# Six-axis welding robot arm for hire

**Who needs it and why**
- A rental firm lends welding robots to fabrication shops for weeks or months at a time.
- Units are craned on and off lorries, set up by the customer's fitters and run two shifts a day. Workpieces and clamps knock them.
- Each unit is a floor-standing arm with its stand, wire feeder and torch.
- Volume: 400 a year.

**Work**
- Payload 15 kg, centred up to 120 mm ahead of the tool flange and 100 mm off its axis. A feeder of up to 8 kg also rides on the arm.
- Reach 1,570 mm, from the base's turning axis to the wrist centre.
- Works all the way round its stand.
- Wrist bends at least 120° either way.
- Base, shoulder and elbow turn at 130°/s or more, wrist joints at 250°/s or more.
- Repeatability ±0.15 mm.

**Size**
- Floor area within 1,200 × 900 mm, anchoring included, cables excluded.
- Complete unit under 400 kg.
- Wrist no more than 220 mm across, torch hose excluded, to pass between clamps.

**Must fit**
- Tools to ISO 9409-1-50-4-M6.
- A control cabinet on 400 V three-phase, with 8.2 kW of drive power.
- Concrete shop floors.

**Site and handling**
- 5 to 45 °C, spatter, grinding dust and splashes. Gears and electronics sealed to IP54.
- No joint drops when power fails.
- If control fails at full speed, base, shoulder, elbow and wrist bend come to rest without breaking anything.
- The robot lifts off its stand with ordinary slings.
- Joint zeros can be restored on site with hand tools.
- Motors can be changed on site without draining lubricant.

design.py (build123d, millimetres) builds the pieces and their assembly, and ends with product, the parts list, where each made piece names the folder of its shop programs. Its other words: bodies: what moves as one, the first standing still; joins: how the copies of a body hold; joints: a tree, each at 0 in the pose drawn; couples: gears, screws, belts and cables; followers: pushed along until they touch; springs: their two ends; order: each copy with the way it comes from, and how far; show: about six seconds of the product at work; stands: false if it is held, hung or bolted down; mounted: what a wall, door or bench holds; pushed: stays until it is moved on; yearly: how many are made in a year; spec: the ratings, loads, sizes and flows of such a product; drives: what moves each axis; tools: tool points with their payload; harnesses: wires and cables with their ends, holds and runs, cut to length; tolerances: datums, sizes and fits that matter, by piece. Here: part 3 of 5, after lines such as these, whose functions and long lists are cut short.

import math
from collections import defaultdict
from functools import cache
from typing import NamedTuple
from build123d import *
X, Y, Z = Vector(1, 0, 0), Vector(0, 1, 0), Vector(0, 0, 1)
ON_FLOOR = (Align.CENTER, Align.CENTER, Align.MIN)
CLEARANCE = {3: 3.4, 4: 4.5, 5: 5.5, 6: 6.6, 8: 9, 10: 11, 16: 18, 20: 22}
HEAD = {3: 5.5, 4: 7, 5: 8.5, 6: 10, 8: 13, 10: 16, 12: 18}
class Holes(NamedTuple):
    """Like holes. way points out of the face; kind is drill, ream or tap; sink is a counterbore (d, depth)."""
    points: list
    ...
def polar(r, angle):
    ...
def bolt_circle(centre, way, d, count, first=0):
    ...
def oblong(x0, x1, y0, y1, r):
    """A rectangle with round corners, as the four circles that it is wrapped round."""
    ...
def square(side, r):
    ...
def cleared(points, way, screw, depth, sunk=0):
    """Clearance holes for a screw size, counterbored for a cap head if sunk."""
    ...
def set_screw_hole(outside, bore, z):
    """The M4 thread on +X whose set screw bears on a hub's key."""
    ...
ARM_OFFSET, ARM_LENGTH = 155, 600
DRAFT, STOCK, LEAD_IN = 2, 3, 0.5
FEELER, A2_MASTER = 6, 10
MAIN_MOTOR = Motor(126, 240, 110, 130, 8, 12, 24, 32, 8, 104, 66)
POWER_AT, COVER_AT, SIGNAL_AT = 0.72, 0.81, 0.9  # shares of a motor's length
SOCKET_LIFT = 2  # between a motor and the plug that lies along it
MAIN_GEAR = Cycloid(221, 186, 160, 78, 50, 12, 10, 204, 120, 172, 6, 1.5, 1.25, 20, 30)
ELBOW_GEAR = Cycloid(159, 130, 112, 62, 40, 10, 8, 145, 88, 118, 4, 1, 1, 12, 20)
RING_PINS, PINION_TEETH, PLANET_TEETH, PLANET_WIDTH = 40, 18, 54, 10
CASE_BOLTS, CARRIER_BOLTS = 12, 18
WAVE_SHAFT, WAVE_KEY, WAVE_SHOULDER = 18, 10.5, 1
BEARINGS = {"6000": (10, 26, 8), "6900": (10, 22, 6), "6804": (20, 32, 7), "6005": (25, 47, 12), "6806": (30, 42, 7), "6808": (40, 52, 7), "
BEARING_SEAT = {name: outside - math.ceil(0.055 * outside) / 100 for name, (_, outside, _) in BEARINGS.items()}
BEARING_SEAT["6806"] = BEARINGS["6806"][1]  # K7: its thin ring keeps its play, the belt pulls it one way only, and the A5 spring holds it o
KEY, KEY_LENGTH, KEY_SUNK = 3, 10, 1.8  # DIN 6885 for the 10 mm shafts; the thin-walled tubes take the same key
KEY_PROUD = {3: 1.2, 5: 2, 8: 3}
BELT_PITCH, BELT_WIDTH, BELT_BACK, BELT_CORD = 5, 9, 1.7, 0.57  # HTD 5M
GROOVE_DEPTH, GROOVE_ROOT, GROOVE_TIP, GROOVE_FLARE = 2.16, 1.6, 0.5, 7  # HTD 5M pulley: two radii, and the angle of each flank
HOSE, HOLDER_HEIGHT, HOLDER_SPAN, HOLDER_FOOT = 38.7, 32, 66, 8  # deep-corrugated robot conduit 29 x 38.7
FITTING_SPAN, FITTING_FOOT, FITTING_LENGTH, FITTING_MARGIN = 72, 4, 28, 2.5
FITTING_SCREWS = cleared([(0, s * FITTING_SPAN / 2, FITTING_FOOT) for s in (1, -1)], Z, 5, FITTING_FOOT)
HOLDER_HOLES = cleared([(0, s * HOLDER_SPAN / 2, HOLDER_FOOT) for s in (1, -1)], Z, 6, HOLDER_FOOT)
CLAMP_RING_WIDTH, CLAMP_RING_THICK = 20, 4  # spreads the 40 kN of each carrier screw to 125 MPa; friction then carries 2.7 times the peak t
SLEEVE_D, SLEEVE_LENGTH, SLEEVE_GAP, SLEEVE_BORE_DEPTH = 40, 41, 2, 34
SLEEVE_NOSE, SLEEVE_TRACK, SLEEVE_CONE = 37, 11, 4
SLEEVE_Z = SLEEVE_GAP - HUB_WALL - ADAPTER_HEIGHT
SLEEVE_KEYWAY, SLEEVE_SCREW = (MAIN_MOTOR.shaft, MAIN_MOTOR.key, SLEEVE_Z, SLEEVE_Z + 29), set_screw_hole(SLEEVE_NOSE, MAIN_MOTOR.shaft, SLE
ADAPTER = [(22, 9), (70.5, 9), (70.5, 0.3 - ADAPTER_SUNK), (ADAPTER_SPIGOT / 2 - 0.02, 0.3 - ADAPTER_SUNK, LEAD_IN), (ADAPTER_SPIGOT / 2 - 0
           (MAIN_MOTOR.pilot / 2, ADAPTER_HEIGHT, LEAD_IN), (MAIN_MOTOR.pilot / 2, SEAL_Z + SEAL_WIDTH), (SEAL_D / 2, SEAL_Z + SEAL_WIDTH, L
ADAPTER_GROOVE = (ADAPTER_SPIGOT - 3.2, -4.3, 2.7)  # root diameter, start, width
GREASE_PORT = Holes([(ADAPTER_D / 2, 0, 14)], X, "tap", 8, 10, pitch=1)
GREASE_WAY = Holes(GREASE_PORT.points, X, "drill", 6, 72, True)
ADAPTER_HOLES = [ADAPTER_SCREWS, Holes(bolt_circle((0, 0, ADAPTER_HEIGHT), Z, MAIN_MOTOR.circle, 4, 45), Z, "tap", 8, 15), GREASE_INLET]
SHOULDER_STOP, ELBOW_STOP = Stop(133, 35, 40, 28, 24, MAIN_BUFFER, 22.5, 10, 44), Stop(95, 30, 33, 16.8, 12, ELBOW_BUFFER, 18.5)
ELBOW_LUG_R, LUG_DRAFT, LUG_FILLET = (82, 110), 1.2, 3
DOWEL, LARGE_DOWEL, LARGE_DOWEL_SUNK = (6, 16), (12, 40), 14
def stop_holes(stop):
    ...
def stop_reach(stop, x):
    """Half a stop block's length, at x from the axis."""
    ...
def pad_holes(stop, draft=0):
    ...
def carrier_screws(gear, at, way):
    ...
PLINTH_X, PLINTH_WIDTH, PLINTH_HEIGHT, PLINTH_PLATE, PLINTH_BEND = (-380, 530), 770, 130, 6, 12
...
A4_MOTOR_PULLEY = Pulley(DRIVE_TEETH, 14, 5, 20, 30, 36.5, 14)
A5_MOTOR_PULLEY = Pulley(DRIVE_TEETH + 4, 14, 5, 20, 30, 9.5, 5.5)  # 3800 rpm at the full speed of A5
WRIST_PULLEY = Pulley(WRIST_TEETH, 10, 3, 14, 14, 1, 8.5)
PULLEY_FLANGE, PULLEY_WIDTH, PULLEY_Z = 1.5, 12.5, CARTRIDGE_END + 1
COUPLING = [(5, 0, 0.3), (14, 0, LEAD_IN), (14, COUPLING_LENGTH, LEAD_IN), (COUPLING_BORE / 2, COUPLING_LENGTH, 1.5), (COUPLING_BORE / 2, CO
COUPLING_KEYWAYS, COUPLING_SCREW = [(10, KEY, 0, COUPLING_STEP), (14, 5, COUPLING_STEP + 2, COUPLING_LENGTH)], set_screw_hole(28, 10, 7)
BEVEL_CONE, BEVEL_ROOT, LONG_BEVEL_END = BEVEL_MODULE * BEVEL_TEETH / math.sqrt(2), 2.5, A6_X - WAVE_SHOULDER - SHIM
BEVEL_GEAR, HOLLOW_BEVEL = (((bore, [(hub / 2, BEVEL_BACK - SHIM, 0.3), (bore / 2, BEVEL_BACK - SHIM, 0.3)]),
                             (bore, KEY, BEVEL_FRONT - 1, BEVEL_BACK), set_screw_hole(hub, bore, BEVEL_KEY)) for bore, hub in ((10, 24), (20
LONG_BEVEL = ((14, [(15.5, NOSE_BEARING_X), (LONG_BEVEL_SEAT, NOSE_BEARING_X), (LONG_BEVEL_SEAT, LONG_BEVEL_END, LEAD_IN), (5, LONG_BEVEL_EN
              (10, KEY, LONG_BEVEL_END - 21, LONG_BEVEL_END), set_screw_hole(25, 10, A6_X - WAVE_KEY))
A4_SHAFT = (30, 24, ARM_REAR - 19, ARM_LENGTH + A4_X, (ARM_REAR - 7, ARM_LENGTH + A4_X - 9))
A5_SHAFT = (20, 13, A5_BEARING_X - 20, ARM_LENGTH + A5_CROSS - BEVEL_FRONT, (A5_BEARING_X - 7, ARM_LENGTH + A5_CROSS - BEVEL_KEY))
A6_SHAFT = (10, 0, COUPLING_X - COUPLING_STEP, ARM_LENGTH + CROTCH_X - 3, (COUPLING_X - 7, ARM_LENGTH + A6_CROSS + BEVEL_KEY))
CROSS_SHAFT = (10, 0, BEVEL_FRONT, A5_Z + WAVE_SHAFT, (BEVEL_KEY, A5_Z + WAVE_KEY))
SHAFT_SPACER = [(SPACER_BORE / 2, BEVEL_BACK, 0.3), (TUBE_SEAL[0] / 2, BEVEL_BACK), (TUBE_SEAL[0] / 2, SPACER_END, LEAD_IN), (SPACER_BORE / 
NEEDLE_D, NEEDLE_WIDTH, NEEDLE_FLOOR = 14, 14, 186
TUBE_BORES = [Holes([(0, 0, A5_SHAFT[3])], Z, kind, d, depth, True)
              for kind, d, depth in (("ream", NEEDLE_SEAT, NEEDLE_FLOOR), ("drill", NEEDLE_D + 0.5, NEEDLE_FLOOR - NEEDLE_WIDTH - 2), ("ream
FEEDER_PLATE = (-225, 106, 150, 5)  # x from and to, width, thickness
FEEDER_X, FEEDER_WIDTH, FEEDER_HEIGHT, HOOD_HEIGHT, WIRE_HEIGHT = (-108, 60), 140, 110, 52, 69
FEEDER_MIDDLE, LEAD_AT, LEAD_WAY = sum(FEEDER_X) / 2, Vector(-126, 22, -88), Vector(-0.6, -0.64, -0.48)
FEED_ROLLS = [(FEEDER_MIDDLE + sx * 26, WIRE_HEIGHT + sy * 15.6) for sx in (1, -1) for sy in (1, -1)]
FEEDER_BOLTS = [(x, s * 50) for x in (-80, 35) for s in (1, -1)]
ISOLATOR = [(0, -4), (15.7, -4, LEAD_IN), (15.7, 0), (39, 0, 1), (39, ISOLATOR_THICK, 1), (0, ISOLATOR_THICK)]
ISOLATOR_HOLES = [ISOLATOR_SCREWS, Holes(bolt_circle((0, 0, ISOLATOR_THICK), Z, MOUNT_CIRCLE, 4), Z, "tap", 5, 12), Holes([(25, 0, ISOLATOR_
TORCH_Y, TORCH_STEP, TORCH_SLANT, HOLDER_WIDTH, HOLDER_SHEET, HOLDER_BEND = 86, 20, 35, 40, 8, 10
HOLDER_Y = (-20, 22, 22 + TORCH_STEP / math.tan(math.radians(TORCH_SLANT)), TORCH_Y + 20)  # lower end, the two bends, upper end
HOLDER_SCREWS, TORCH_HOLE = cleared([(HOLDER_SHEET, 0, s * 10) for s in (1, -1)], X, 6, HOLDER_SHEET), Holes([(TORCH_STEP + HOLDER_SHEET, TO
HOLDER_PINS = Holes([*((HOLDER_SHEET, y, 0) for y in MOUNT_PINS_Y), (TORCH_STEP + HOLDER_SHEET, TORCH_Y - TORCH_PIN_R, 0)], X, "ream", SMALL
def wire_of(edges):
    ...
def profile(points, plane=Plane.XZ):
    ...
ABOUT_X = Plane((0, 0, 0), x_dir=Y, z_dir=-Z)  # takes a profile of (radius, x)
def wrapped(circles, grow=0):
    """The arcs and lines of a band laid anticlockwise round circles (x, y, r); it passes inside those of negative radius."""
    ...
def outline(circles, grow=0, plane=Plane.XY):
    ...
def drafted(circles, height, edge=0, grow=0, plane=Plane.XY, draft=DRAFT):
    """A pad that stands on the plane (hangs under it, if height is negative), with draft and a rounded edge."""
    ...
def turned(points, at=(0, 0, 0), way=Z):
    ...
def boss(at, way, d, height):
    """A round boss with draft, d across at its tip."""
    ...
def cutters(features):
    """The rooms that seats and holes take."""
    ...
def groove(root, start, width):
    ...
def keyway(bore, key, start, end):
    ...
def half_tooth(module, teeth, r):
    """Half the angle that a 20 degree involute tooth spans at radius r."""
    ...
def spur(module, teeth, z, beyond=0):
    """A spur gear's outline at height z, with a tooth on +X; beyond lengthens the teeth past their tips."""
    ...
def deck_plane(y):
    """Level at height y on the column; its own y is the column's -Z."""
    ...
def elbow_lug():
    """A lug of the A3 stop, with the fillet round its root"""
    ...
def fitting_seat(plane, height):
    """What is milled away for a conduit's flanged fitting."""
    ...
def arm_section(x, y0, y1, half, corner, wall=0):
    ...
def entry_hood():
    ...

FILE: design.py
@cache
def arm_skin():
    with BuildPart() as skin:
        add(Solid.make_loft([arm_section(*row) for row in ARM_ROWS]))
        revolve(profile(ELBOW_BARREL), Axis.Z)
        for x in INSULATOR_X:
            add([drafted(oblong(x - 20, x + 20, 195, SADDLE_Y + STOCK + 2, 6), s * (INSULATOR_Z + 19), 3) for s in (1, -1)])
        add(entry_hood())
        add([drafted(oblong(x - 10, x + 10, y - 26, y + 10, 6), z - STOCK + 88, plane=Plane.XY.offset(-88)) for x, y, z in ARM_TIES.points])
        add([Pos(HAND_HOLE_AT) * drafted(square(HATCH + 4, 8), -40 - STOCK, plane=Plane.XY.offset(40)), boss(Vector(ARM_EARTH.points[0]) + Z * 10, -Z, 20, 10 + STOCK)])
        add([drafted(rib, height, 2, plane=Plane.XY.offset(58)) for rib, height in ((ENTRY_RIB, 36), (ENTRY_BRACE, 33))])
        add(boss(EXIT_AT + Z * 7, -Z, RISER_HOLE + 14, 7 + STOCK))
    return skin.part


def driver_troughs(wall=0):
    """Across the crown of the elbow's barrel"""
    return [Solid.extrude(outline([(p.Y, p.Z, DRIVER_HOLE / 2 + 1), (p.Y + 12, p.Z, DRIVER_HOLE / 2 + 3)], wall, Plane.YZ.offset(-90)), X * 180) for p in DRIVER_HOLES.points[:2]]


@cache
def elbow_bay():
    with BuildPart() as bay:
        revolve(profile(ELBOW_BAY), Axis.Z)
        far, near = driver_troughs(ARM_WALL)
        add([far, near], mode=Mode.SUBTRACT)
        with Locations((0, near.bounding_box().min.Y + 0.3, near.center().Z)):
            Box(180, 30, 20, align=(Align.CENTER, Align.MIN, Align.MIN), mode=Mode.SUBTRACT)
    return bay.part


def arm_lug():
    """The lug that meets the link arm's buffers, and its web to the collar."""
    return A3_STOP * elbow_lug().fuse(drafted(oblong(ELBOW_LUG_R[1] - 6, DISH_R + 4, -16, 16, 3), COLLAR_Z - 1 - DISH_FLOOR, plane=Plane.XY.offset(-1)))


@cache
def arm_room():
    """The room for shafts and cables, with its four openings"""
    with BuildPart() as room:
        add(Solid.make_loft([arm_section(*row, ARM_WALL) for row in ARM_ROWS]))
        split(bisect_by=Plane.YZ.offset(ARM_REAR + ARM_END_WALL))
        split(bisect_by=Plane.YZ.offset(ARM_FRONT - FRONT_WALL + 2), keep=Keep.BOTTOM)
        Cylinder(126, 200, mode=Mode.SUBTRACT)
        add(driver_troughs())
        add([boss(pad.at + X * 3, -X, pad.d - 2, 3 + STOCK) for pad in WRIST_PADS], mode=Mode.SUBTRACT)
        add([boss(p, -Y, 22, 21) for p in INSULATORS], mode=Mode.SUBTRACT)
        add(turned([(0, -14), (30, -14), (38, -4), (38, 24), (0, 24)], ENTRY_AT, ENTRY.z_dir), mode=Mode.SUBTRACT)
        add(boss(ARM_EARTH.points[0], Z, 14, 17), mode=Mode.SUBTRACT)
        add([boss((ARM_FRONT - 25, ARM_OFFSET, 0), X, 84, 80), boss(ENTRY.offset(-90).origin, ENTRY.z_dir, ENTRY_BORE - 4, 115), Pos(HAND_HOLE_AT) * drafted(square(HAND_HOLE + 4, 22), -90, plane=Plane.XY.offset(55))])
        add(boss(EXIT_AT + Z * 20, -Z, RISER_HOLE - 9, 60))
    return room.part


def make_arm():
    with BuildPart() as arm:
        add(arm_skin())
        add(arm_room(), mode=Mode.SUBTRACT)
        add(elbow_bay(), mode=Mode.SUBTRACT)
        revolve(profile(ELBOW_DISH), Axis.Z, mode=Mode.SUBTRACT)
        split(bisect_by=Plane.YZ.offset(ARM_REAR))
        add([*cutters([*ARM_CUTS, *WRIST_PADS, ENTRY_THREADS]), fitting_seat(ENTRY, 4 * STOCK)], mode=Mode.SUBTRACT)
        add(arm_lug())
    return arm.part


@cache
def belt_case_skin():
    rim = Plane.YZ.offset(ARM_REAR + STOCK)
    with BuildPart() as skin:
        add(drafted(BELT_CASE, LOW_MOTOR_X - STOCK - rim.origin.X, 3, plane=rim, draft=1.5))
        add(drafted(BELT_CASE_TOP, TOP_MOTOR_X - STOCK - rim.origin.X, 3, plane=rim, draft=1.5))
        loft([outline(oblong(y0, y1, 86, top, 3), plane=Plane.YZ.offset(x)) for x, y0, y1, top in BELT_CASE_GUSSET], ruled=True)
    return skin.part


@cache
def belt_case_room():
    rim = Plane.YZ.offset(ARM_REAR + STOCK)
    with BuildPart() as room:
        add(drafted(BELT_CASE, LOW_MOTOR_X + BELT_CASE_FLOOR - rim.origin.X, 3, -BELT_CASE_WALL, rim, 1.5))
        add(drafted(BELT_CASE_TOP, TOP_MOTOR_X + BELT_CASE_FLOOR - rim.origin.X, 3, -BELT_CASE_WALL, rim, 1.5))
        for y, z in BELT_CASE_BOLTS + BELT_CASE_DOWELS:
            wall = Vector(y, z) + Vector((y > BELT_CASE[0][0]) - (y < 0), (z > 0) - (z < 0)).normalized() * 14
            add(drafted([(y, z, 10), (wall.X, wall.Y, 15)], 70, plane=Plane.YZ.offset(LOW_MOTOR_X)), mode=Mode.SUBTRACT)
        with BuildSketch(Plane(BELT_LID_AT).offset(1)), Locations((0, BELT_WINDOW_Y), (0, -BELT_WINDOW_Y)):
            RectangleRounded(*BELT_WINDOW, 8)
        extrude(amount=-BELT_CASE_WALL - 4)
    return room.part


def make_belt_case():
    low = Plane.YZ.offset(LOW_MOTOR_X)
    with BuildPart() as case:
        add(belt_case_skin())
        add(belt_case_room(), mode=Mode.SUBTRACT)
        split(bisect_by=Plane.YZ.offset(ARM_REAR), keep=Keep.BOTTOM)
        split(bisect_by=Plane.YZ.offset(TOP_MOTOR_X))
        extrude(outline(BELT_CASE, 5, low) - outline(BELT_CASE_TOP, 0, low), STOCK + 1, -X, mode=Mode.SUBTRACT)
        add(cutters([*BELT_CASE_CUTS, BELT_LID_THREADS]), mode=Mode.SUBTRACT)
    return case.part


@cache
def fork_skin():
    with BuildPart() as skin:
        add([drafted(CHEEK, s * (CHEEK_Z + STOCK), 0, 2, draft=1.5) for s in (1, -1)])
        revolve(profile(FORK_BARREL, ABOUT_X), Axis.X)
        add([drafted(BELT_ROOM, -s * (CHEEK_Z - CHEEK_FLOOR + 1), 3, -STOCK, Plane.XY.offset(s * (CHEEK_Z + STOCK + 1))) for s in (1, -1)], mode=Mode.SUBTRACT)
    return skin.part


@cache
def fork_room():
    """The gap between the cheeks, and behind it the bevel gears' chamber."""
    with BuildPart() as room:
        revolve(profile(FORK_ROOM, ABOUT_X), Axis.X)
        Box(600, 200, 2 * (CHEEK_FLOOR - 7), mode=Mode.INTERSECT)
        add([boss((x, 0, s * CHEEK_FLOOR), Z * -s, CARTRIDGE_FLANGE + 2, CHEEK_FLOOR - BEVEL_BACK - 3) for x, s in ((A5_CROSS, 1), (A6_CROSS, -1))], mode=Mode.SUBTRACT)
        add(boss((CROTCH_X + 10, 0, 0), -X, LID_BORE - 8, 30))
        extrude(outline(oblong(CROTCH_X + STOCK, 90, -FORK_GAP, FORK_GAP, 8), plane=deck_plane(0)), 90, both=True)
    return room.part


def make_wrist_fork():
    with BuildPart() as fork:
        add(fork_skin())
        add(fork_room(), mode=Mode.SUBTRACT)
        with Locations((CROTCH_X + STOCK, 0, 0)):
            Box(2 * STOCK, 150, CROTCH_WIDTH, mode=Mode.SUBTRACT)
        Box(600, 200, 2 * CHEEK_Z, mode=Mode.INTERSECT)
        for s in (1, -1):
            extrude(outline(BELT_ROOM, plane=Plane.XY.offset(s * CHEEK_FLOOR)), 20, Z * s, mode=Mode.SUBTRACT)
        revolve(profile([(FORK_NECK / 2, -290), (80, -290), (80, SEAL_SHOULDER), (FORK_NECK / 2, SEAL_SHOULDER)], ABOUT_X), Axis.X, mode=Mode.SUBTRACT)
        add(cutters([*FORK_CUTS, *FORK_OIL, A4_NOTCH]), mode=Mode.SUBTRACT)
        with Locations(Plane.YZ.offset(CROTCH_X - LID_LEAD)):
            Cone(LID_BORE / 2, LID_BORE / 2 + LID_LEAD * math.tan(math.radians(LID_LEAD_ANGLE)), LID_LEAD, align=ON_FLOOR, mode=Mode.SUBTRACT)
    return fork.part


@cache
def swing_skin():
    with BuildPart() as skin:
        revolve(profile([(0, -SWING_Z - STOCK), (SWING_R, -SWING_Z - STOCK), (SWING_R + 1.5, 0), (SWING_R, SWING_Z + STOCK), (0, SWING_Z + STOCK)]), Axis.Z)
        revolve(profile(NOSE, ABOUT_X), Axis.X)
        add([drafted(NOSE_LUG, s * 9, 3) for s in (1, -1)])
    return skin.part

def make_swing_housing():
    with BuildPart() as swing:
        add(swing_skin())
        add(cutters([*SWING_CUTS, *SWING_OIL, A6_GUIDE]), mode=Mode.SUBTRACT)
    return swing.part


@cache
def cover_skin():
    with BuildPart() as skin:
        add([drafted(CHEEK, COVER_HEIGHT + STOCK, 9, -0.5, Plane.XY.offset(-STOCK), 3), boss((COVER_BOSS_X, 0, COVER_HEIGHT - 1), Z, 24, 3)])
    return skin.part


@cache
def cover_room():
    return drafted(BELT_ROOM, COVER_HEIGHT - COVER_SKIN + STOCK, 3, 0, Plane.XY.offset(-STOCK), 3)


def make_wrist_cover():
    with BuildPart() as cover:
        add(cover_skin())
        add(cover_room(), mode=Mode.SUBTRACT)
        split(bisect_by=Plane.XY)
        add(cutters([COVER_SCREWS]), mode=Mode.SUBTRACT)
    return cover.part


@cache
def box_skin():
    joint = Plane.XY.offset(BOX_DEPTH + STOCK)
    with BuildPart() as skin:
        add([drafted(BOX_OUTLINE, -BOX_DEPTH - STOCK, 3, plane=joint, draft=1.5), drafted(BOX_RIM, -BOX_FLANGE - STOCK, plane=joint)])
        add(LEAD_MOUNT * drafted(TIE_MOUNT, -LEAD_PAD - 1, draft=-10))
    return skin.part


@cache
def box_room():
    with BuildPart() as room:
        add(drafted(BOX_OUTLINE, BOX_WALL - BOX_DEPTH - STOCK, 2, -BOX_WALL, Plane.XY.offset(BOX_DEPTH + STOCK), 1.5))
        add([boss((x, y, 0), Z, 8, STANDOFF + 2) for x, y in BOARD_SCREWS], mode=Mode.SUBTRACT)
        add(boss(Z * LEAD_PAD + LEAD_TIE.points[0], Z, 12, STANDOFF - 2), mode=Mode.SUBTRACT)
    return room.part


def make_resolver_box():
    joint = Plane.XY.offset(BOX_DEPTH)
    with BuildPart() as box:
        add(box_skin())
        add(box_room(), mode=Mode.SUBTRACT)
        split(bisect_by=joint, keep=Keep.BOTTOM)
        extrude(outline(BOX_OUTLINE, BOX_GROOVE / 2, joint) - outline(BOX_OUTLINE, -BOX_GROOVE / 2, joint), BOX_GROOVE_DEPTH, -Z, mode=Mode.SUBTRACT)
        add(cutters([LEAD_TIE, BOARD_THREADS, BOX_SCREWS]), mode=Mode.SUBTRACT)
    return box.part


# ================================================================ plinth and sheet metal
def channel(width, depth, t, r):
    """A bent U, open toward +v, with the outside of its back on v = 0."""
    w = width / 2
    return [(-w, depth), (-w, 0, -r - t), (w, 0, -r - t), (w, depth), (w - t, depth), (w - t, t, -r), (t - w, t, -r), (t - w, depth)]


def make_plinth_top():
    with BuildPart() as top:
        section = profile(channel(PLINTH_WIDTH, PLINTH_HEIGHT, PLINTH_PLATE, PLINTH_BEND), Plane((PLINTH_X[1], 0, PLINTH_HEIGHT), x_dir=Y, z_dir=-X))
        extrude(section, PLINTH_X[1] - PLINTH_X[0], -X)
        with Locations(*FOOT_BOLTS):
            Hole(CLEARANCE[20] / 2 + 1)
        with Locations(*FOOT_PINS):
            Hole(LARGE_DOWEL[0] / 2 + 2)
    return top.part


def make_plinth_end():
    w = PLINTH_INSIDE / 2
    with BuildPart() as end:
        extrude(profile([(-w, 0), (w, 0), (w, PLINTH_UNDER, -PLINTH_BEND), (-w, PLINTH_UNDER, -PLINTH_BEND)], Plane.XY), PLINTH_PLATE, Z)
    return end.part


def make_plinth_rib():
    with BuildPart() as rib:
        Box(PLINTH_WIDTH - 2 * PLINTH_PLATE, PLINTH_UNDER - BEAM_HEIGHT, PLINTH_PLATE, align=(Align.CENTER, Align.MIN, Align.MIN))
    return rib.part


def make_plinth_beam():
    with BuildPart() as beam:
        Box(BEAM_WIDTH, BEAM_LENGTH, BEAM_HEIGHT, align=ON_FLOOR)
        add(cutters([BEAM_HOLES, BEAM_PIN]), mode=Mode.SUBTRACT)
    return beam.part


def plate(shape, thickness, *holes):
    """A flat blank; each of holes is (points, diameter)."""
    with BuildPart() as blank:
        extrude(shape, thickness, Z)
        for points, d in holes:
            with Locations(*((x, y) for x, y, *_ in points)):
                Hole(d / 2)
    return blank.part


def make_anchor_lug():
    w = LUG_WIDTH / 2
    return plate(profile([(0, -w), (LUG_LENGTH, -w, -12), (LUG_LENGTH, w, -12), (0, w)], Plane.XY), LUG_PLATE, ([(LUG_HOLE_X, 0)], CLEARANCE[16]))


def make_gusset():
    return plate(profile([(0, 0, 8), (LUG_LENGTH - 6, 0), (LUG_LENGTH - 6, 8), (8, GUSSET_HEIGHT), (0, GUSSET_HEIGHT)], Plane.XY), PLINTH_PLATE)


def make_drum_half():
    with BuildPart() as drum:
        wall = profile([(RIM_R, DRUM_BOTTOM), (DRUM_R, DRUM_BOTTOM), (DRUM_R, DRUM_TOP), (RIM_R, DRUM_TOP)])
        revolve(wall.rotate(Axis.Z, -DRUM_ARC / 2), Axis.Z, DRUM_ARC)
        add(cutters([cleared([(*polar(DRUM_R, a), DRUM_SCREW_Z)], Vector(*polar(1, a)), 6, 3) for a in DRUM_SCREW_ANGLES]), mode=Mode.SUBTRACT)
    return drum.part


def make_connector_panel():
    with BuildPart() as panel:
        extrude(profile(channel(PANEL_WIDTH, PANEL_DEPTH, PANEL_SHEET, PANEL_BEND), Plane((PANEL_X, 0, DRUM_BOTTOM), x_dir=-Y, z_dir=Z)), DRUM_TOP - DRUM_BOTTOM, Z)
        with BuildSketch(Plane.YZ.offset(PANEL_X)):
            with Locations(POWER_INLET):
                RectangleRounded(*INLET_WINDOW, 3)
            with Locations(DATA_INLET):
                Circle(DATA_HOLE / 2 + 0.25)
            with Locations(*((y, DRUM_SCREW_Z) for y in PANEL_SCREW_Y)):
                Circle(3)
        extrude(amount=PANEL_SHEET, mode=Mode.SUBTRACT)
        add(cutters(PANEL_THREADS), mode=Mode.SUBTRACT)
    return panel.part


def make_trailing_stop():
    bore, rim = DOG_RING
    with BuildSketch() as shape:
        Circle(rim)
        add(profile([(0, 0), *((*polar(DOG_REACH, s * DOG_HALF), -4) for s in (-1, 1))], Plane.XY))
        fillet(shape.vertices().filter_by(lambda v: abs(v.Y) > 1 and math.isclose(math.hypot(v.X, v.Y), rim)), 4)
    return plate(shape.sketch, DOG_PLATE, ([(0, 0)], 2 * bore), ([(DOG_PIN_R, 0)], DOG_EYE.d))


def clamp_ring(gear):
    screws = carrier_screws(gear, (0, 0, 0), Z)
    return plate(Face(Wire.make_circle((gear.carrier_circle + CLAMP_RING_WIDTH) / 2)), CLAMP_RING_THICK, ([(0, 0)], gear.carrier_circle - CLAMP_RING_WIDTH), (screws.points, screws.d))


def make_main_clamp_ring():
    return clamp_ring(MAIN_GEAR)


def make_elbow_clamp_ring():
    return clamp_ring(ELBOW_GEAR)


def drilled_ring(size, holes):
    with BuildPart() as clamp:
        add(ring(*size))
        add(cutters([holes]), mode=Mode.SUBTRACT)
    return clamp.part


def make_fork_clamp_ring():
    return drilled_ring(FORK_RING, FORK_RING_HOLES)


def make_swing_clamp_ring():
    return drilled_ring(SWING_RING, SWING_RING_HOLES)


def make_belt_lid():
    width, length, thickness = BELT_LID
    return plate(outline(oblong(-width / 2, width / 2, -length / 2, length / 2, 6)), thickness, (BELT_LID_SCREWS, CLEARANCE[5]))


def two_bolt_flange(span, stretch=0):
    """An oval round a conduit's fitting, with its screws along Y."""
    return outline([(0, -span / 2, 8), (stretch, 0, 28), (0, span / 2, 8), (-stretch, 0, 28)])


def make_socket_flange():
    return plate(two_bolt_flange(FITTING_SPAN), SOCKET_PLATE, ([(0, 0)], SOCKET_D - 2 * SOCKET_WALL), (SOCKET_THREADS.points, SOCKET_THREADS.d))


def make_socket_foot():
    opening = outline([(-2, 0, 20), (9, 0, 20)])
    return plate(two_bolt_flange(SOCKET_SPAN, 11) - opening, SOCKET_PLATE, ([(0, s * SOCKET_SPAN / 2) for s in (1, -1)], CLEARANCE[6]))


def make_deck_hose_socket():
    with BuildPart() as tube:
        add(ring(SOCKET_D - 2 * SOCKET_WALL, SOCKET_D, -SOCKET_D, SOCKET_LENGTH))
        split(bisect_by=Plane(Rot(0, -SOCKET_TILT, 0)).offset(SOCKET_PLATE))
    return tube.part


def make_guard_tube():
    return ring(*GUARD_TUBE)


def mitred_block(stop):
    half = [(x, stop_reach(stop, x)) for x in (stop.r + stop.width / 2, stop.r - stop.width / 2)]
    with BuildPart() as block:
        extrude(profile(half + [(x, -y) for x, y in reversed(half)], Plane.XY), stop.height, Z)
        add(cutters([*stop_holes(stop), *pad_holes(stop)]), mode=Mode.SUBTRACT)
    return block.part


def make_shoulder_stop():
    return mitred_block(SHOULDER_STOP)


def make_resolver_board():
    length, width = BOARD_SIZE
    return plate(outline(oblong(-length / 2, length / 2, -width / 2, width / 2, 3)), BOARD_THICK, (BOARD_SCREWS, 3.2))


def make_link_hatch():
    return plate(outline(square(HATCH, 6)), HATCH_SHEET, (HATCH_SCREWS, CLEARANCE[5]))


def curved_strip(thickness, angles):
    (inner, outer), start = STRIP_R, angles[0] - STRIP_END
    with BuildPart() as strip:
        revolve(profile([(inner, 0), (outer, 0), (outer, thickness), (inner, thickness)]).rotate(Axis.Z, start), Axis.Z, -2 * start)
        fillet(strip.edges().filter_by(Axis.Z), 5)
        with Locations(*(polar(STRIP_SCREW_R, a) for a in angles)):
            Hole(3.2)
    return strip.part


def make_wear_strip():
    return curved_strip(STRIP_THICK, WEAR_SCREWS)


def make_cam_rail():
    return curved_strip(STRIP_THICK, CAM_SCREWS)


def make_hose_guard():
    return plate(outline(GUARD), GUARD_SHEET, ([(0, 0)], GUARD_BORE), (GUARD_SCREWS, CLEARANCE[5]))


def rail_path():
    """The guard's rim, from above the elbow round its rear."""
    return wrapped(GUARD_RAIL)[3:8]


def make_guard_rail():
    path = wire_of(rail_path())
    with BuildPart() as rail:
        with BuildSketch(Plane(path @ 0, z_dir=path % 0)):
            Circle(RAIL_D / 2)
        sweep(path=path)
    return rail.part


def make_feeder_plate():
    x0, x1, width, thickness = FEEDER_PLATE
    return plate(outline(oblong(x0, x1, -width / 2, width / 2, 12)), thickness, ([(x, z) for x, _, z in INSULATORS], CLEARANCE[8]), (FEEDER_BOLTS, CLEARANCE[6]))


def make_torch_holder():
    t, r, shift = HOLDER_SHEET, HOLDER_BEND, HOLDER_SHEET * math.tan(math.radians(TORCH_SLANT / 2))
    low, knee, hip, high = HOLDER_Y
    with BuildPart() as holder:
        extrude(profile([(0, low), (t, low), (t, knee - shift, -r), (TORCH_STEP + t, hip - shift, -r - t), (TORCH_STEP + t, high), (TORCH_STEP, high), (TORCH_STEP, hip, -r), (0, knee, -r - t)], Plane.XY), HOLDER_WIDTH / 2, both=True)
        add(cutters([HOLDER_SCREWS, HOLDER_PINS, TORCH_HOLE]), mode=Mode.SUBTRACT)
    return holder.part


# ================================================================ turned and toothed pieces
def lathe_piece(shape, features=(), ring_groove=None):
    with BuildPart() as piece:
        revolve(profile(shape), Axis.Z)
        if ring_groove:
            revolve(groove(*ring_groove), Axis.Z, mode=Mode.SUBTRACT)
        if features:
            add(cutters(features), mode=Mode.SUBTRACT)
    return piece.part


def make_motor_adapter():
    return lathe_piece(ADAPTER, [*ADAPTER_HOLES, GREASE_WAY, GREASE_PORT], ADAPTER_GROOVE)


def make_wrist_housing():
    return lathe_piece(WRIST_HOUSING, [*HOUSING_HOLES, *HOUSING_REAR, A4_GUIDE])


def make_cartridge():
    return lathe_piece(CARTRIDGE, [CARTRIDGE_SCREWS], CARTRIDGE_GROOVE)


def make_trunnion():
    return lathe_piece(TRUNNION, [TRUNNION_SCREWS], CARTRIDGE_GROOVE)


def make_bearing_cap():
    return lathe_piece(BEARING_CAP, [CAP_SCREWS])


def make_gear_lid():
    return lathe_piece(GEAR_LID, [*LID_POCKETS, LID_SCREWS, *BUFFER_SEATS, *A5_BUFFERS], LID_GROOVE)


def make_tool_flange():
    return lathe_piece(TOOL_FLANGE, [*FLANGE_HOLES, A6_NOTCH])


def make_isolator():
    return lathe_piece(ISOLATOR, ISOLATOR_HOLES)


def make_seal_ring():
    return lathe_piece(SEAL_RING)


def make_shaft_spacer():
    return lathe_piece(SHAFT_SPACER)


def make_idler_eccentric():
    return lathe_piece(IDLER, IDLER_HOLES)


def make_coupling():
    with BuildPart() as coupling:
        revolve(profile(COUPLING), Axis.Z)
        add([*(keyway(*way) for way in COUPLING_KEYWAYS), *cutters([COUPLING_SCREW])], mode=Mode.SUBTRACT)
    return coupling.part


def pinion_blank(gear):
    """Sleeve for the motor shaft, shank and toothed head, along the reducer's axis."""
    tip, shank, end = gear.module * (PINION_TEETH + 2) / 2, math.floor(gear.module * (PINION_TEETH - 2.5)) / 2, SLEEVE_Z + SLEEVE_LENGTH
    return [(0, SLEEVE_Z + SLEEVE_BORE_DEPTH), (MAIN_MOTOR.shaft / 2, SLEEVE_Z + SLEEVE_BORE_DEPTH), (MAIN_MOTOR.shaft / 2, SLEEVE_Z, LEAD_IN), (SLEEVE_D / 2, SLEEVE_Z, LEAD_IN),
            (SLEEVE_D / 2, SLEEVE_Z + SLEEVE_TRACK), (SLEEVE_NOSE / 2, SLEEVE_Z + SLEEVE_TRACK + SLEEVE_CONE), (SLEEVE_NOSE / 2, end, 1.5),
            (shank, end, 1), (shank, gear.length - 10), (tip, gear.length), (tip, gear.length + PLANET_WIDTH + 2, LEAD_IN), (0, gear.length + PLANET_WIDTH + 2)]


def input_pinion(gear):
    with BuildPart() as pinion:
        revolve(profile(pinion_blank(gear)), Axis.Z)
        gaps = Face(Wire.make_circle(SLEEVE_D / 2, Plane.XY.offset(gear.length - 11))) - spur(gear.module, PINION_TEETH, gear.length - 11, 0.2)
        extrude(gaps, PLANET_WIDTH + 14, Z, mode=Mode.SUBTRACT)
        add([keyway(*SLEEVE_KEYWAY), *cutters([SLEEVE_SCREW])], mode=Mode.SUBTRACT)
    return pinion.part


def make_main_pinion():
    return input_pinion(MAIN_GEAR)


def make_elbow_pinion():
    return input_pinion(ELBOW_GEAR)


def pulley_blank(p):
    tip, teeth_z = tip_radius(p.teeth), p.hub_length + PULLEY_FLANGE
    end = teeth_z + PULLEY_WIDTH
    hub = [(p.collar / 2, 1), (p.hub / 2, 1)] if p.hub > p.collar else []
    seat = BEARING_SEAT.get(p.bearing, p.bore)
    bore = [(d / 2, end - BEARINGS[p.bearing][2]) for d in (seat, p.bore)] if p.bearing else []
    return [(p.bore / 2, 0, 0.3), (p.collar / 2, 0), *hub, (p.hub / 2, p.hub_length), (round(tip + 2.5), p.hub_length), (round(tip + 2.5), teeth_z), (tip, teeth_z), (tip, end, 1), (seat / 2, end, 0.3), *bore]


def pulley_keyway(p):
    return p.bore, p.key, 0, p.hub_length + PULLEY_FLANGE + PULLEY_WIDTH


def pulley_screw(p):
    return set_screw_hole(p.hub if p.screw_at < p.hub_length else 2 * tip_radius(p.teeth), p.bore, p.screw_at)


def belt_groove(teeth):
    """The edges of the groove on +X, from outside the rim on its +Y side: tip radius, flank and root, and out again."""
    tip = tip_radius(teeth)
    middle, along, across = Vector(tip - GROOVE_DEPTH + GROOVE_ROOT, 0), Vector(*polar(1, GROOVE_FLARE)), Vector(*polar(1, 90 + GROOVE_FLARE))
    start = middle + across * (GROOVE_ROOT + GROOVE_TIP)
    centre = start + along * (math.sqrt((tip - GROOVE_TIP) ** 2 - start.dot(across) ** 2) - start.dot(along))
    crest = [centre + Vector(*polar(GROOVE_TIP, GROOVE_FLARE - a)) for a in (10, 50, 90)]
    half = [[crest[0] + Vector(*polar(0.3, 80 + GROOVE_FLARE)), crest[0]], crest, [crest[2], middle + across * GROOVE_ROOT]]
    other = [[Vector(p.X, -p.Y) for p in reversed(edge)] for edge in reversed(half)]
    return [*half, [half[2][1], middle - X * GROOVE_ROOT, other[0][0]], *other]


def pulley(p):
    edges = belt_groove(p.teeth)
    gap = Face(wire_of([*edges, [edges[-1][-1], X * (tip_radius(p.teeth) + 1), edges[0][0]]]))
    with BuildPart() as wheel:
        revolve(profile(pulley_blank(p)), Axis.Z)
        with BuildSketch(Plane.XY.offset(p.hub_length + PULLEY_FLANGE)):
            add([gap.rotate(Axis.Z, 360 * k / p.teeth) for k in range(p.teeth)])
        extrude(amount=PULLEY_WIDTH, mode=Mode.SUBTRACT)
        add([keyway(*pulley_keyway(p)), *cutters([pulley_screw(p)])], mode=Mode.SUBTRACT)
    return wheel.part


def make_a4_pulley():
    return pulley(A4_PULLEY)


def make_a5_pulley():
    return pulley(A5_PULLEY)


def make_a4_motor_pulley():
    return pulley(A4_MOTOR_PULLEY)


def make_a5_motor_pulley():
    return pulley(A5_MOTOR_PULLEY)


def make_wrist_pulley():
    return pulley(WRIST_PULLEY)


def keyed_shaft(d, bore, start, end, keys, bores=()):
    with BuildPart() as shaft:
        with BuildSketch(Plane.XY.offset(start)):
            Circle(d / 2)
            if bore:
                Circle(bore / 2, mode=Mode.SUBTRACT)
        extrude(amount=end - start)
        chamfer(shaft.edges().filter_by(GeomType.CIRCLE).group_by(SortBy.RADIUS)[-1], LEAD_IN)
        with BuildSketch(Plane.YZ.offset(d / 2 - KEY_SUNK)):
            with Locations(*((0, z) for z in keys)):
                SlotOverall(KEY_LENGTH, KEY, rotation=90)
        extrude(amount=KEY, mode=Mode.SUBTRACT)
        for room in cutters(bores):
            add(room, mode=Mode.SUBTRACT)
    return shaft.part


def make_a4_shaft():
    return keyed_shaft(*A4_SHAFT)


def make_a5_shaft():
    return keyed_shaft(*A5_SHAFT, TUBE_BORES)


def make_a6_shaft():
    return keyed_shaft(*A6_SHAFT)


def make_cross_shaft():
    return keyed_shaft(*CROSS_SHAFT)


def on_back_cone(height, side=0.0):
    """A point of a mitre gear's tooth at its large end, by its height over the pitch cone. The apex is the origin."""
    pitch = BEVEL_MODULE * BEVEL_TEETH / 2
    return Vector(pitch + height / math.sqrt(2), side, pitch - height / math.sqrt(2))


def bevel_flank(height):
    """The involute flank of the gap on +X, as on the spur gear that the back cone unrolls to."""
    teeth = BEVEL_TEETH * math.sqrt(2)
    along, side = polar(BEVEL_CONE + height, 180 / teeth - half_tooth(BEVEL_MODULE, teeth, BEVEL_CONE + height))
    return on_back_cone(along - BEVEL_CONE, side)


def bevel_blank(bore, hub):
    """hub: the outline from behind the teeth round to the bore."""
    tip, heel, small = on_back_cone(BEVEL_MODULE), on_back_cone(-2 * BEVEL_MODULE), 1 - BEVEL_FACE / BEVEL_CONE
    toe = tip * small
    return [(bore / 2, BEVEL_FRONT), (toe.X + toe.Z - BEVEL_FRONT, BEVEL_FRONT), (toe.X, toe.Z), (tip.X, tip.Z), (heel.X, heel.Z), (hub[0][0], heel.Z), *hub]


def bevel(shape, way, screw):
    flank = [bevel_flank(h * BEVEL_MODULE) for h in (-0.85, -0.45, 0, 0.6, 1.2)]
    other = [Vector(p.X, -p.Y, p.Z) for p in flank]
    root = [on_back_cone(-BEVEL_ROOT, s * flank[0].Y) for s in (1, -1)]
    rim = Wire([Edge.make_spline(flank), Edge.make_spline(other), *(Edge.make_line(*e) for e in ((flank[-1], other[-1]), (flank[0], root[0]), root, (root[1], other[0])))])
    gap = Solid.make_loft([rim.transform_geometry(Matrix([[f, 0, 0, 0], [0, f, 0, 0], [0, 0, f, 0]])) for f in (0.66, 1.1)], True)
    with BuildPart() as gear:
        revolve(profile(bevel_blank(*shape)), Axis.Z)
        add([gap.rotate(Axis.Z, 360 * (k + 0.5) / BEVEL_TEETH) for k in range(BEVEL_TEETH)], mode=Mode.SUBTRACT)
        add([keyway(*way), *cutters([screw])], mode=Mode.SUBTRACT)
    return gear.part


def make_bevel_gear():
    return bevel(*BEVEL_GEAR)


def make_hollow_bevel_gear():
    return bevel(*HOLLOW_BEVEL)


def make_long_bevel_gear():
    return bevel(*LONG_BEVEL)


# ================================================================ bought parts
def ring(bore, outside, z0, z1):
    return lathe_piece([(bore / 2, z0), (outside / 2, z0), (outside / 2, z1), (bore / 2, z1)])


def socket_screw(shape, key, top, depth):
    with BuildPart() as screw:
        revolve(profile(shape), Axis.Z)
        with BuildSketch(Plane.XY.offset(top)):
            RegularPolygon(key / 2, 6, major_radius=False)
        extrude(amount=-depth, mode=Mode.SUBTRACT)
    return screw.part

def make_cap_screw(d, length):
    return socket_screw([(0, -length), (d / 2, -length, 0.4), (d / 2, 0), (HEAD[d] / 2, 0), (HEAD[d] / 2, d, d / 10), (0, d)], {3: 2.5, 4: 3, 5: 4, 6: 5, 8: 6, 10: 8, 12: 10}[d], d, 0.55 * d)


def make_button_screw(length):
    return socket_screw([(0, -length), (2.5, -length, 0.5), (2.5, 0), (4.75, 0), (4.75, 0.4), (3.9, 1.7), (2, 2.75), (0, 2.75)], 3, 2.75, 1.6)


def make_set_screw(d, length):
    return socket_screw([(0, -length), (d / 2, -length, 0.5), (d / 2, 0), (0, 0)], d / 2, 0, d / 2)


def hexagon_piece(shape, across, z0, z1):
    with BuildPart() as piece:
        revolve(profile(shape), Axis.Z)
        with BuildSketch(Plane.XY.offset(z0)):
            RegularPolygon(across / 2, 6, major_radius=False)
            if shape[0][0]:
                Circle(shape[0][0], mode=Mode.SUBTRACT)
        extrude(amount=z1 - z0)
    return piece.part


def make_foot_bolt():
    return hexagon_piece([(0, -60), (10, -60, 0.6), (10, 0), (0, 0)], 30, 0, 12.5)


def make_floor_anchor():
    """Without the length that lies in the floor"""
    return hexagon_piece([(0, -LUG_PLATE), (8, -LUG_PLATE), (8, 0), (15, 0), (15, 3), (8, 3), (8, 52, 1), (0, 52)], 24, 3, 17)


def make_gauge_cartridge():
    return hexagon_piece([(FEELER / 2, -10), (5, -10, 0.5), (5, 0), (7, 0), (7, GAUGE_LENGTH, -3), (FEELER / 2, GAUGE_LENGTH)], 15, 0, 8)


def make_filler_cap():
    """Its bead snaps under the nipple's head."""
    d, under, top = NIPPLE_HEAD
    inside = [(0, top + 0.5), (d / 2 + 0.1, top + 0.5), (d / 2 + 0.1, under), (d / 2 - 0.4, under - 0.5), (14, under - 4), (14, 0)]
    return hexagon_piece([*inside, (20, 0), (20, 12, -3), (13.4, 12), (13.4, 16), (0, 16)], 27, top + 1, 24)


def make_filler_nipple():
    """Its ball and spring are left off"""
    d, under, top = NIPPLE_HEAD
    return hexagon_piece([(2, -8), (8, -8, 0.6), (8, under), (d / 2, under), (d / 2, top, 1.5), (2, top)], 22, 0, 5)


def make_grease_nipple():
    return hexagon_piece([(0, -5.5), (4, -5.5, 0.5), (4, 0), (4, 3), (2.4, 5), (2.4, 6.5), (3.25, 7.5), (2, 10), (0, 10)], 9, 0, 3)


def make_cable_gland():
    return hexagon_piece([(3, -8), (6, -8), (6, 0), (7, 0), (7, 18, -3), (3, 18)], 15, 0, 5)


def make_inlet_nut():
    return hexagon_piece([(DATA_HOLE / 2, 0), (11, 0), (11, 4), (DATA_HOLE / 2, 4)], 24, 0, 4)


def make_data_inlet():
    return lathe_piece([(0, -10), (DATA_HOLE / 2, -10), (DATA_HOLE / 2, 0), (14, 0), (14, 4), (11.5, 4), (11.5, 20), (0, 20)])


def make_data_plug():
    return lathe_piece([(0, 20), (11.5, 20), (11.5, 8), (14, 8, 1), (14, 30, 1), (12, 30), (12, 60), (8, 70), (0, 70)])


def make_power_inlet():
    with BuildPart() as inlet:
        add(plate(outline(oblong(-24, 24, -59, 59, 4)), 4, (INLET_SCREWS, CLEARANCE[4])))
        extrude(outline(oblong(-21, 21, -46, 46, 5)), 26)
        extrude(outline(oblong(-17, 17, -40, 40, 3)), -8)
    return inlet.part


def make_power_plug():
    with BuildPart() as plug:
        add(drafted(oblong(-24, 24, -49, 49, 7), 66, 6, plane=Plane.XY.offset(16), draft=0.5))
        extrude(outline(oblong(-21, 21, -46, 46, 5)), 26, mode=Mode.SUBTRACT)
        add(boss((0, -45, 54), -Y, 32, 26))
    return plug.part


def make_stud_buffer(b):
    return lathe_piece([(0, -b.stud), (b.stud / 2, -b.stud, 0.5), (b.stud / 2, 0), (b.d / 2, 0), (b.d / 2, b.length, -1.5), (0, b.length)])


def make_lip_seal(bore, outside, width):
    """As sold: the lip is under the shaft's size, and the rim over the bore's."""
    k = min((outside - bore) / 12, 1)
    r, rim, skin = bore / 2 - 0.3 * k, outside / 2 + 0.15 * k, 1.5 * k
    return lathe_piece([(r + k, 0), (rim, 0), (rim, width), (rim - skin, width), (rim - skin, skin), (r + 2.5 * k, skin), (r + 2 * k, width - k), (r, width - k), (r, width - 2.5 * k)])


def make_o_ring(root):
    with BuildPart() as seal:
        Torus(root / 2 + 0.8, 1)
    return seal.part


def make_box_o_ring():
    path = wire_of(wrapped(BOX_OUTLINE))
    with BuildPart() as seal:
        with BuildSketch(Plane(path @ 0, z_dir=path % 0)):
            Circle(1)
        sweep(path=path)
    return seal.part


def make_needle_bearing():
    """Cup, needles and seals as one ring"""
    return lathe_piece([(5.02, 0), (NEEDLE_D / 2 + 0.01, 0, LEAD_IN), (NEEDLE_D / 2 + 0.01, NEEDLE_WIDTH, LEAD_IN), (5.02, NEEDLE_WIDTH)])


def make_bearing(name, inner):
    """The row of balls is a ridge on the outer ring that runs in the inner ring's raceway"""
    bore, outside, width = BEARINGS[name]
    seat, land, ball = (bore if inner else outside) / 2, bore / 2 + 0.16 * (outside - bore) + (0 if inner else 0.1), (outside - bore) / 11
    return lathe_piece([(seat, 0), (land, 0), (land, width / 2 - ball), (land - ball, width / 2, -ball / 2), (land, width / 2 + ball), (land, width), (seat, width)])


def make_key():
    with BuildPart() as key:
        with BuildSketch(Plane.YZ):
            SlotOverall(KEY_LENGTH, KEY, rotation=90)
        extrude(amount=KEY)
    return key.part


def make_wave_spring(bore, outside, fitted):
    """Two of its turns, as fitted"""
    with BuildPart() as spring:
        with BuildSketch(Plane.XZ), Locations((0, fitted / 2)):
            Ellipse(outside / 2 - 0.4, fitted / 2 + 0.2)
            Ellipse(outside / 2 - 1, fitted / 2 - 0.3, mode=Mode.SUBTRACT)
        extrude(amount=outside / 2, both=True)
        add(ring(bore + 0.6, outside - 0.4, -1, fitted + 1), mode=Mode.INTERSECT)
    return spring.part


def make_dowel(d, length):
    return lathe_piece([(0, 0), (d / 2, 0, d / 10), (d / 2, length, d / 10), (0, length)])


def make_diamond_pin(d, length):
    """A press-fit shank, and a head that is relieved toward X: it clocks what another fit centres, and allows 0.08 mm either way between the two."""
    shank, head = (d + 0.02) / 2, (d - 0.05) / 2
    with BuildPart() as pin:
        add(lathe_piece([(0, 0), (shank, 0, d / 10), (shank, length / 2), (head, length / 2), (head, length, d / 10), (0, length)]))
        with BuildSketch(Plane.XY.offset(length / 2)):
            Circle(d)
            Polygon((0.4 * d, 0), (0, 0.75 * d), (-0.4 * d, 0), (0, -0.75 * d), align=None, mode=Mode.SUBTRACT)
        extrude(amount=length, mode=Mode.SUBTRACT)
    return pin.part


def make_belt(driven, driver, centres, idler=False):
    """The belt's back; its teeth lie in the pulleys' grooves and are left off"""
    wheels = [(0, 0, tip_radius(driven.teeth) + 0.02), (centres, 0, tip_radius(driver.teeth) + 0.02), *([(centres / 2, IDLER_Y, -IDLER_D / 2 - BELT_BACK)] if idler else [])]
    with BuildPart() as belt:
        extrude(outline(wheels, BELT_BACK) - outline(wheels), BELT_WIDTH / 2, both=True)
    return belt.part


def make_hose_holder():
    with BuildPart() as holder:
        add(plate(outline(oblong(-10, 10, -HOLDER_SPAN / 2 - 7, HOLDER_SPAN / 2 + 7, 6)), HOLDER_FOOT, (HOLDER_HOLES.points, CLEARANCE[6])))
        with BuildSketch(Plane.YZ):
            with Locations((0, HOLDER_HEIGHT)):
                Circle(HOSE / 2 + 4)
                Rectangle(HOSE - 6, HOLDER_HEIGHT - 1, align=(Align.CENTER, Align.MAX))
                Circle(HOSE / 2, mode=Mode.SUBTRACT)
        extrude(amount=9, both=True)
    return holder.part


def make_hose_fitting():
    """The claws of its locking ring lie in the conduit's corrugations, and are left off"""
    r = HOSE / 2
    with BuildPart() as fitting:
        add(plate(two_bolt_flange(FITTING_SPAN), FITTING_FOOT, ([(0, 0)], HOSE), (FITTING_SCREWS.points, FITTING_SCREWS.d)))
        revolve(profile([(r, 0), (r + 4, 0), (r + 4, 12), (r + 6, 12, 1), (r + 6, FITTING_LENGTH, -2), (r, FITTING_LENGTH, -2)]), Axis.Z)
    return fitting.part


def make_deck_grommet():
    r, bore = RISER_HOLE / 2 + 0.4, RISER_BORE / 2
    return lathe_piece([(bore, -6), (r, -6, 1), (r, 0), (r + 5, 0), (r + 5, 4, -2), (bore, 4)])


def make_tie_mount():
    with BuildPart() as mount:
        add(plate(outline(TIE_MOUNT), 3, ([(0, 0)], CLEARANCE[5])))
        extrude(profile([(-7, 3), (-3, 3), (-3, 6), (3, 6), (3, 3), (7, 3), (7, 8), (-7, 8)], Plane.XZ.offset(-16)), 4, both=True)
    return mount.part


def motor_section(m, z):
    """The motor's body: a square whose corners are fluted for the flange screws."""
    flute = HEAD[m.bolt] + 9
    with BuildSketch(Plane.XY.offset(z)) as section:
        Rectangle(m.square - 2, m.square - 2)
        with PolarLocations(m.circle / 2 + flute / math.sqrt(2), 4, 45, rotate=False):
            RectangleRounded(2 * flute, 2 * flute, flute / 2, mode=Mode.SUBTRACT)
    return section.sketch


def motor_sockets(m):
    return [Vector(0, m.square / 2 - 1, share * (m.tail - m.length)) for share in (POWER_AT, SIGNAL_AT)]


def motor_stack(m):
    """Along the motor from its flange: stator from and to, brake from and to, the joint of case and cover."""
    return [round(share * (m.tail - m.length)) for share in (0.18, 0.52, 0.6, 0.73, COVER_AT)]


def make_motor_case(m):
    *_, brake, joint = motor_stack(m)
    with BuildPart() as case:
        extrude(outline(oblong(-m.square / 2, m.square / 2, -m.square / 2, m.square / 2, 8)), -m.flange)
        extrude(motor_section(m, -1), joint + 1)
        Cylinder(m.pilot / 2 - 0.01, 3, align=ON_FLOOR)
        r, seat = m.shaft / 2 + 1, m.shaft + 2
        revolve(profile([(0, 3), (m.pilot / 2 - 8, 3), (m.pilot / 2 - 8, 0), (r, 0), (r, -2), (seat, -2), (seat, -12), (m.stator / 2, -12), (m.stator / 2, brake), (seat, brake), (seat, joint), (0, joint)]), Axis.Z, mode=Mode.SUBTRACT)
        add(cutters([Holes(bolt_circle((0, 0, 0), Z, m.circle, 4, 45), Z, "drill", m.bolt + 1, m.flange, True), Holes(motor_sockets(m)[:1], Y, "bore", 16, 5)]), mode=Mode.SUBTRACT)
    return case.part


def make_motor_cover(m):
    joint = motor_stack(m)[-1]
    with BuildPart() as cover:
        extrude(motor_section(m, joint), -m.length - joint)
        chamfer(cover.faces().sort_by(Axis.Z)[0].edges(), 2)
        add(ring(0, m.stator, 4 - m.length, joint), mode=Mode.SUBTRACT)
        add(cutters([Holes(motor_sockets(m)[1:], Y, "bore", 16, 5)]), mode=Mode.SUBTRACT)
    return cover.part


def make_motor_stator(m):
    front, back, *_ = motor_stack(m)
    bore, r = m.rotor / 2 + 0.6, m.stator / 2
    return lathe_piece([(bore, back), (bore + 2, back - 9, -3), (r - 3, back - 9, -3), (r, back), (r, front), (r - 3, front + 9, -3), (bore + 2, front + 9, -3), (bore, front)])


def make_motor_rotor(m):
    front, back, *_ = motor_stack(m)
    r = m.shaft / 2
    with BuildPart() as rotor:
        revolve(profile([(0, 7 - m.length), (r, 7 - m.length), (r, back), (m.rotor / 2, back), (m.rotor / 2, front), (r + 3, front), (r + 3, -12.05), (r, -12.05), (r, m.shaft_length, 0.6), (0, m.shaft_length)]), Axis.Z)
        with BuildSketch(Plane.YZ.offset(r - 2)):
            with Locations((0, m.shaft_length / 2)):
                SlotOverall(m.shaft_length - 6, m.key, rotation=90)
        extrude(amount=2 + KEY_PROUD[m.key])
    return rotor.part


def make_motor_bearing(m):
    return ring(m.shaft + 0.06, 2 * m.shaft + 4, 0, 10)


def make_motor_brake(m):
    return ring(m.shaft + 1, m.stator - 8, *motor_stack(m)[3:1:-1])


def make_motor_resolver(m):
    joint = motor_stack(m)[-1]
    return ring(m.shaft + 1, 2 * m.shaft + 14, joint - 17, joint)


def make_motor_socket(d):
    """An angled round socket for a plug d across; it points along X."""
    with BuildPart() as socket:
        revolve(profile([(0, -5), (8, -5), (8, 0), (d / 2, 0), (d / 2, d + SOCKET_LIFT, -4), (0, d + SOCKET_LIFT)]), Axis.Z)
        add(turned([(0, 0), (d / 2 - 1, 0), (d / 2 - 1, d), (0, d)], (0, 0, d / 2 + SOCKET_LIFT), X))
    return socket.part


def crank_points(g, share=1.0, first=0):
    return [polar(share * g.module * (PINION_TEETH + PLANET_TEETH) / 2, first + 120 * k) for k in range(3)]


def disc_levels(g):
    return g.length / 2 - g.disc - 0.5, g.length / 2 + 0.5


def case_screws(g):
    return cleared(bolt_circle((0, 0, g.seat - 2 * g.disc), Z, g.case_circle, CASE_BOLTS, 15), -Z, g.bolt, 2 * g.disc)


def case_groove(g):
    return g.body - 3.2, g.seat + 4, 2.7


def carrier_ring(g):
    """The bore of the O-ring in the carrier's face, outside its screws."""
    return (g.carrier + g.carrier_circle + g.bolt) // 2 - 2


def make_cycloid_case(g):
    bore, back = g.pin_circle / 2 + 0.5, g.seat - 2 * g.disc
    with BuildPart() as case:
        revolve(profile([(bore, 7), (g.body / 2, 7), (g.body / 2, back), (g.flange / 2, back, 1), (g.flange / 2, g.seat, 1), (g.body / 2 - 0.02, g.seat), (g.body / 2 - 0.02, g.length, 1), (bore, g.length)]), Axis.Z)
        revolve(groove(*case_groove(g)), Axis.Z, mode=Mode.SUBTRACT)
        with Locations((0, 0, g.length / 2)), PolarLocations(g.pin_circle / 2, RING_PINS):
            Cylinder(g.pin / 2, 2 * g.disc + 1)
        add(cutters([case_screws(g)]), mode=Mode.SUBTRACT)
    return case.part


def make_cycloid_carrier(g):
    r, bore, inner = g.carrier / 2 - 0.02, g.module * (PINION_TEETH + 2) / 2 + 2, g.length / 2 - g.disc - 0.6
    with BuildPart() as carrier:
        half = [(bore, 0), (r, 0, 1), (r, inner - 10), (r - 6, inner - 10), (r - 6, inner), (bore, inner)]
        revolve(profile(half), Axis.Z)
        revolve(groove(carrier_ring(g) - 1, 0, 1.6), Axis.Z, mode=Mode.SUBTRACT)
        with Locations(*((x, y, g.length / 2) for x, y in crank_points(g, 1.1, 60))):
            Cylinder(g.cam / 2, 2 * g.disc + 2)
        revolve(profile([(x, g.length - z, *rest) for x, z, *rest in half]), Axis.Z)
        add(cutters([Holes([(x, y, g.length) for x, y in crank_points(g)], Z, "bore", g.crank + 0.08, g.length - 5),
                     Holes(bolt_circle((0, 0, 0), Z, g.carrier_circle, CARRIER_BOLTS, 180 / CARRIER_BOLTS), -Z, "bore", g.bolt, 2 * g.bolt - 1)]), mode=Mode.SUBTRACT)
    return carrier.part


def make_cycloid_crankshaft(g):
    with BuildPart() as crank:
        extrude(spur(g.module, PLANET_TEETH, g.length + 1), PLANET_WIDTH, Z)
        add(ring(0, g.crank, 6, g.length + 2))
        with Locations(*((s * g.throw, 0, z) for s, z in zip((1, -1), disc_levels(g)))):
            Cylinder(g.cam / 2, g.disc, align=ON_FLOOR)
    return crank.part


def make_cycloid_disc(g):
    """39 lobes that roll on the case's 40 pins. They stand a quarter lobe off the holes, so the second disc is the first turned over."""
    lobes, rim = RING_PINS - 1, []
    for t in (360 * k / (8 * lobes) for k in range(9)):
        centre = Vector(*polar(g.pin_circle / 2, t)) - Vector(*polar(g.throw, RING_PINS * t))
        normal = (Vector(*polar(g.pin_circle / 2, t)) - Vector(*polar(g.throw * RING_PINS, RING_PINS * t))).normalized()
        rim.append(centre - normal * (g.pin / 2 + 0.15))
    lobe = Edge.make_spline(rim, [Y, Y.rotate(Axis.Z, 360 / lobes)])
    with BuildPart() as disc:
        extrude(Face(Wire([lobe.rotate(Axis.Z, (90 + 360 * k) / lobes) for k in range(lobes)])), g.disc / 2, both=True)
        Hole(g.cam / 2 + g.throw)
        with Locations(*crank_points(g)):
            Hole(g.cam / 2 + 0.04)
        with Locations(*crank_points(g, 1.1, 60)):
            Hole(g.cam / 2 + g.throw + 0.5)
    return disc.part


def make_cycloid_bearing(g):
    return ring(g.carrier - 11.96, g.pin_circle + 1, g.disc + 1, g.disc + 10.55)


def make_cycloid_seal(g):
    outside = g.pin_circle + 1
    return ring(g.carrier - (outside - g.carrier) / 7, outside, 0, 3)


def wave_screws(w, top):
    return cleared(bolt_circle((0, 0, w.flange_height * top), Z, w.circle, 8), Z if top else -Z, w.bolt, w.flange_height)


def make_circular_spline(w):
    """A strain wave gear's case. Its input face is z = 0 and its output face z = length."""
    r, race, shaft = w.spline / 2, w.output / 2 + 0.3, 20.04 if w.hollow else 5.04
    middle = w.length - 9
    with BuildPart() as case:
        revolve(profile([(shaft, 0), (w.flange / 2 - 0.02, 0, 0.5), (w.flange / 2 - 0.02, w.flange_height), (w.body / 2 - 0.02, w.flange_height), (w.body / 2 - 0.02, w.length - 4, 0.5), (race, w.length - 4),
                         (race, middle + 3), (race + 3, middle), (race, middle - 3), (race, w.length - 16), (r + 1.5, w.length - 16), (r + 1.5, 15), (r, 15), (r, 5), (shaft, 5)]), Axis.Z)
        add(cutters([wave_screws(w, True)]), mode=Mode.SUBTRACT)
    return case.part


def make_cross_roller(w):
    r, middle = w.output / 2, w.length - 9
    return lathe_piece([(r - 1.5, middle - 1.8), (r, middle - 3.3), (r + 3.3, middle), (r, middle + 3.3), (r - 1.5, middle + 1.8)])


def make_wave_output(w):
    r, middle, bore = w.output / 2 - 0.02, w.length - 9, 14 if w.hollow else 10
    with BuildPart() as output:
        revolve(profile([(bore, w.length - 15), (r, w.length - 15), (r, middle - 3.35), (r - 1.52, middle - 1.85), (r - 1.52, middle + 1.85), (r, middle + 3.35), (r, w.length, 0.5), (bore, w.length)]), Axis.Z)
        add(cutters([Holes(bolt_circle((0, 0, w.length), Z, w.output_circle, w.output_bolts, 22.5), Z, "bore", w.output_bolt, 12)]), mode=Mode.SUBTRACT)
    return output.part


def make_flexspline(w):
    r, floor, bore = w.spline / 2 - 0.3, w.length - 15, 14 if w.hollow else 0
    return lathe_piece([(r - 0.8, 6), (r, 6), (r, floor), (bore, floor), (bore, floor - 1.5), (r - 0.8, floor - 1.5)])


def make_wave_generator(w):
    cam = [(w.spline / 2 - 1.4, 6.5), (w.spline / 2 - 1.4, 14.5)]
    with BuildPart() as generator:
        if w.hollow:
            revolve(profile([(15, -WAVE_SHAFT, 0.5), (20, -WAVE_SHAFT), (20, -2), (22, -2), (22, -0.05), (20, -0.05), (20, 5.05), (23, 5.05), (23, 6.5), *cam, (12, 14.5), (12, 0), (15, 0)]), Axis.Z)
            add(keyway(30, KEY, -WAVE_SHAFT, 0), mode=Mode.SUBTRACT)
        else:
            revolve(profile([(0, -WAVE_SHAFT), (5, -WAVE_SHAFT, 0.5), (5, -WAVE_SHOULDER), (7, -WAVE_SHOULDER), (7, -0.05), (5, -0.05), (5, 5.05), (8, 5.05), (8, 6.5), *cam, (0, 14.5)]), Axis.Z)
            add(Pos(5 - KEY_SUNK, 0, -WAVE_KEY) * make_key(), mode=Mode.SUBTRACT)
    return generator.part


def make_insulator():
    return lathe_piece([(0, -10), (4, -10, 0.5), (4, 0), (16, 0, 1), (16, 8), (13, 12.5), (16, 17), (16, INSULATOR_HEIGHT, 1), (4, INSULATOR_HEIGHT), (4, 11), (0, 11)])


def make_feeder_housing():
    (x0, x1), w = FEEDER_X, FEEDER_WIDTH / 2
    with BuildPart() as housing:
        extrude(outline(oblong(x0, x1, 0, FEEDER_HEIGHT, 4), plane=Plane.XY.offset(-w)), FEEDER_WIDTH - 3)
        extrude(profile([(x1 - 1, 0), (x1 + 32, 0), (x1 + 32, 88), (x1 - 1, 108)], Plane.XY), 30, both=True)
        extrude(outline(oblong(x0 + 4, x1 - 4, 14, FEEDER_HEIGHT - 4, 3), plane=Plane.XY.offset(-12)), w + 12, mode=Mode.SUBTRACT)
        add(cutters([Holes([(x, 0, z) for x, z in FEEDER_BOLTS], -Y, "bore", 6, 13), Holes([(FEEDER_MIDDLE, WIRE_HEIGHT, -w)], -Z, "bore", 76, w - 18)]), mode=Mode.SUBTRACT)
        add([boss((x0, WIRE_HEIGHT, 0), -X, 16, 24), boss(LEAD_AT - LEAD_WAY * 45, LEAD_WAY, 34, 45)])
    return housing.part


def make_feeder_rolls():
    """Two driven rolls and two pressure rolls on their plate."""
    with BuildPart() as rolls:
        extrude(outline(oblong(FEEDER_MIDDLE - 50, FEEDER_MIDDLE + 50, WIRE_HEIGHT - 36, WIRE_HEIGHT + 36, 8), plane=Plane.XY.offset(-12)), 6)
        for x, y in FEED_ROLLS:
            add(turned([(0, -6), (15, -6), (15, -0.8), (14.2, 0), (15, 0.8), (15, 6, 1), (7, 6), (7, 12, -2), (0, 12)], (x, y, 0)))
    return rolls.part


def make_feeder_door():
    return drafted(oblong(*FEEDER_X, 10, FEEDER_HEIGHT, 4), 3, 1.5, plane=Plane.XY.offset(FEEDER_WIDTH / 2 - 3))


def make_feeder_knob():
    return lathe_piece([(0, 0), (13, 0), (13, 14), (18, 16), (18, 28, -3), (0, 28)])


def make_feeder_hood():
    shape = oblong(FEEDER_X[0] - 4, FEEDER_X[1], -FEEDER_WIDTH / 2, FEEDER_WIDTH / 2, 10)
    with BuildPart() as hood:
        add(drafted(shape, HOOD_HEIGHT, 5, plane=deck_plane(FEEDER_HEIGHT)))
        add(drafted(shape, HOOD_HEIGHT - 3, 0, -6, deck_plane(FEEDER_HEIGHT)), mode=Mode.SUBTRACT)
    return hood.part
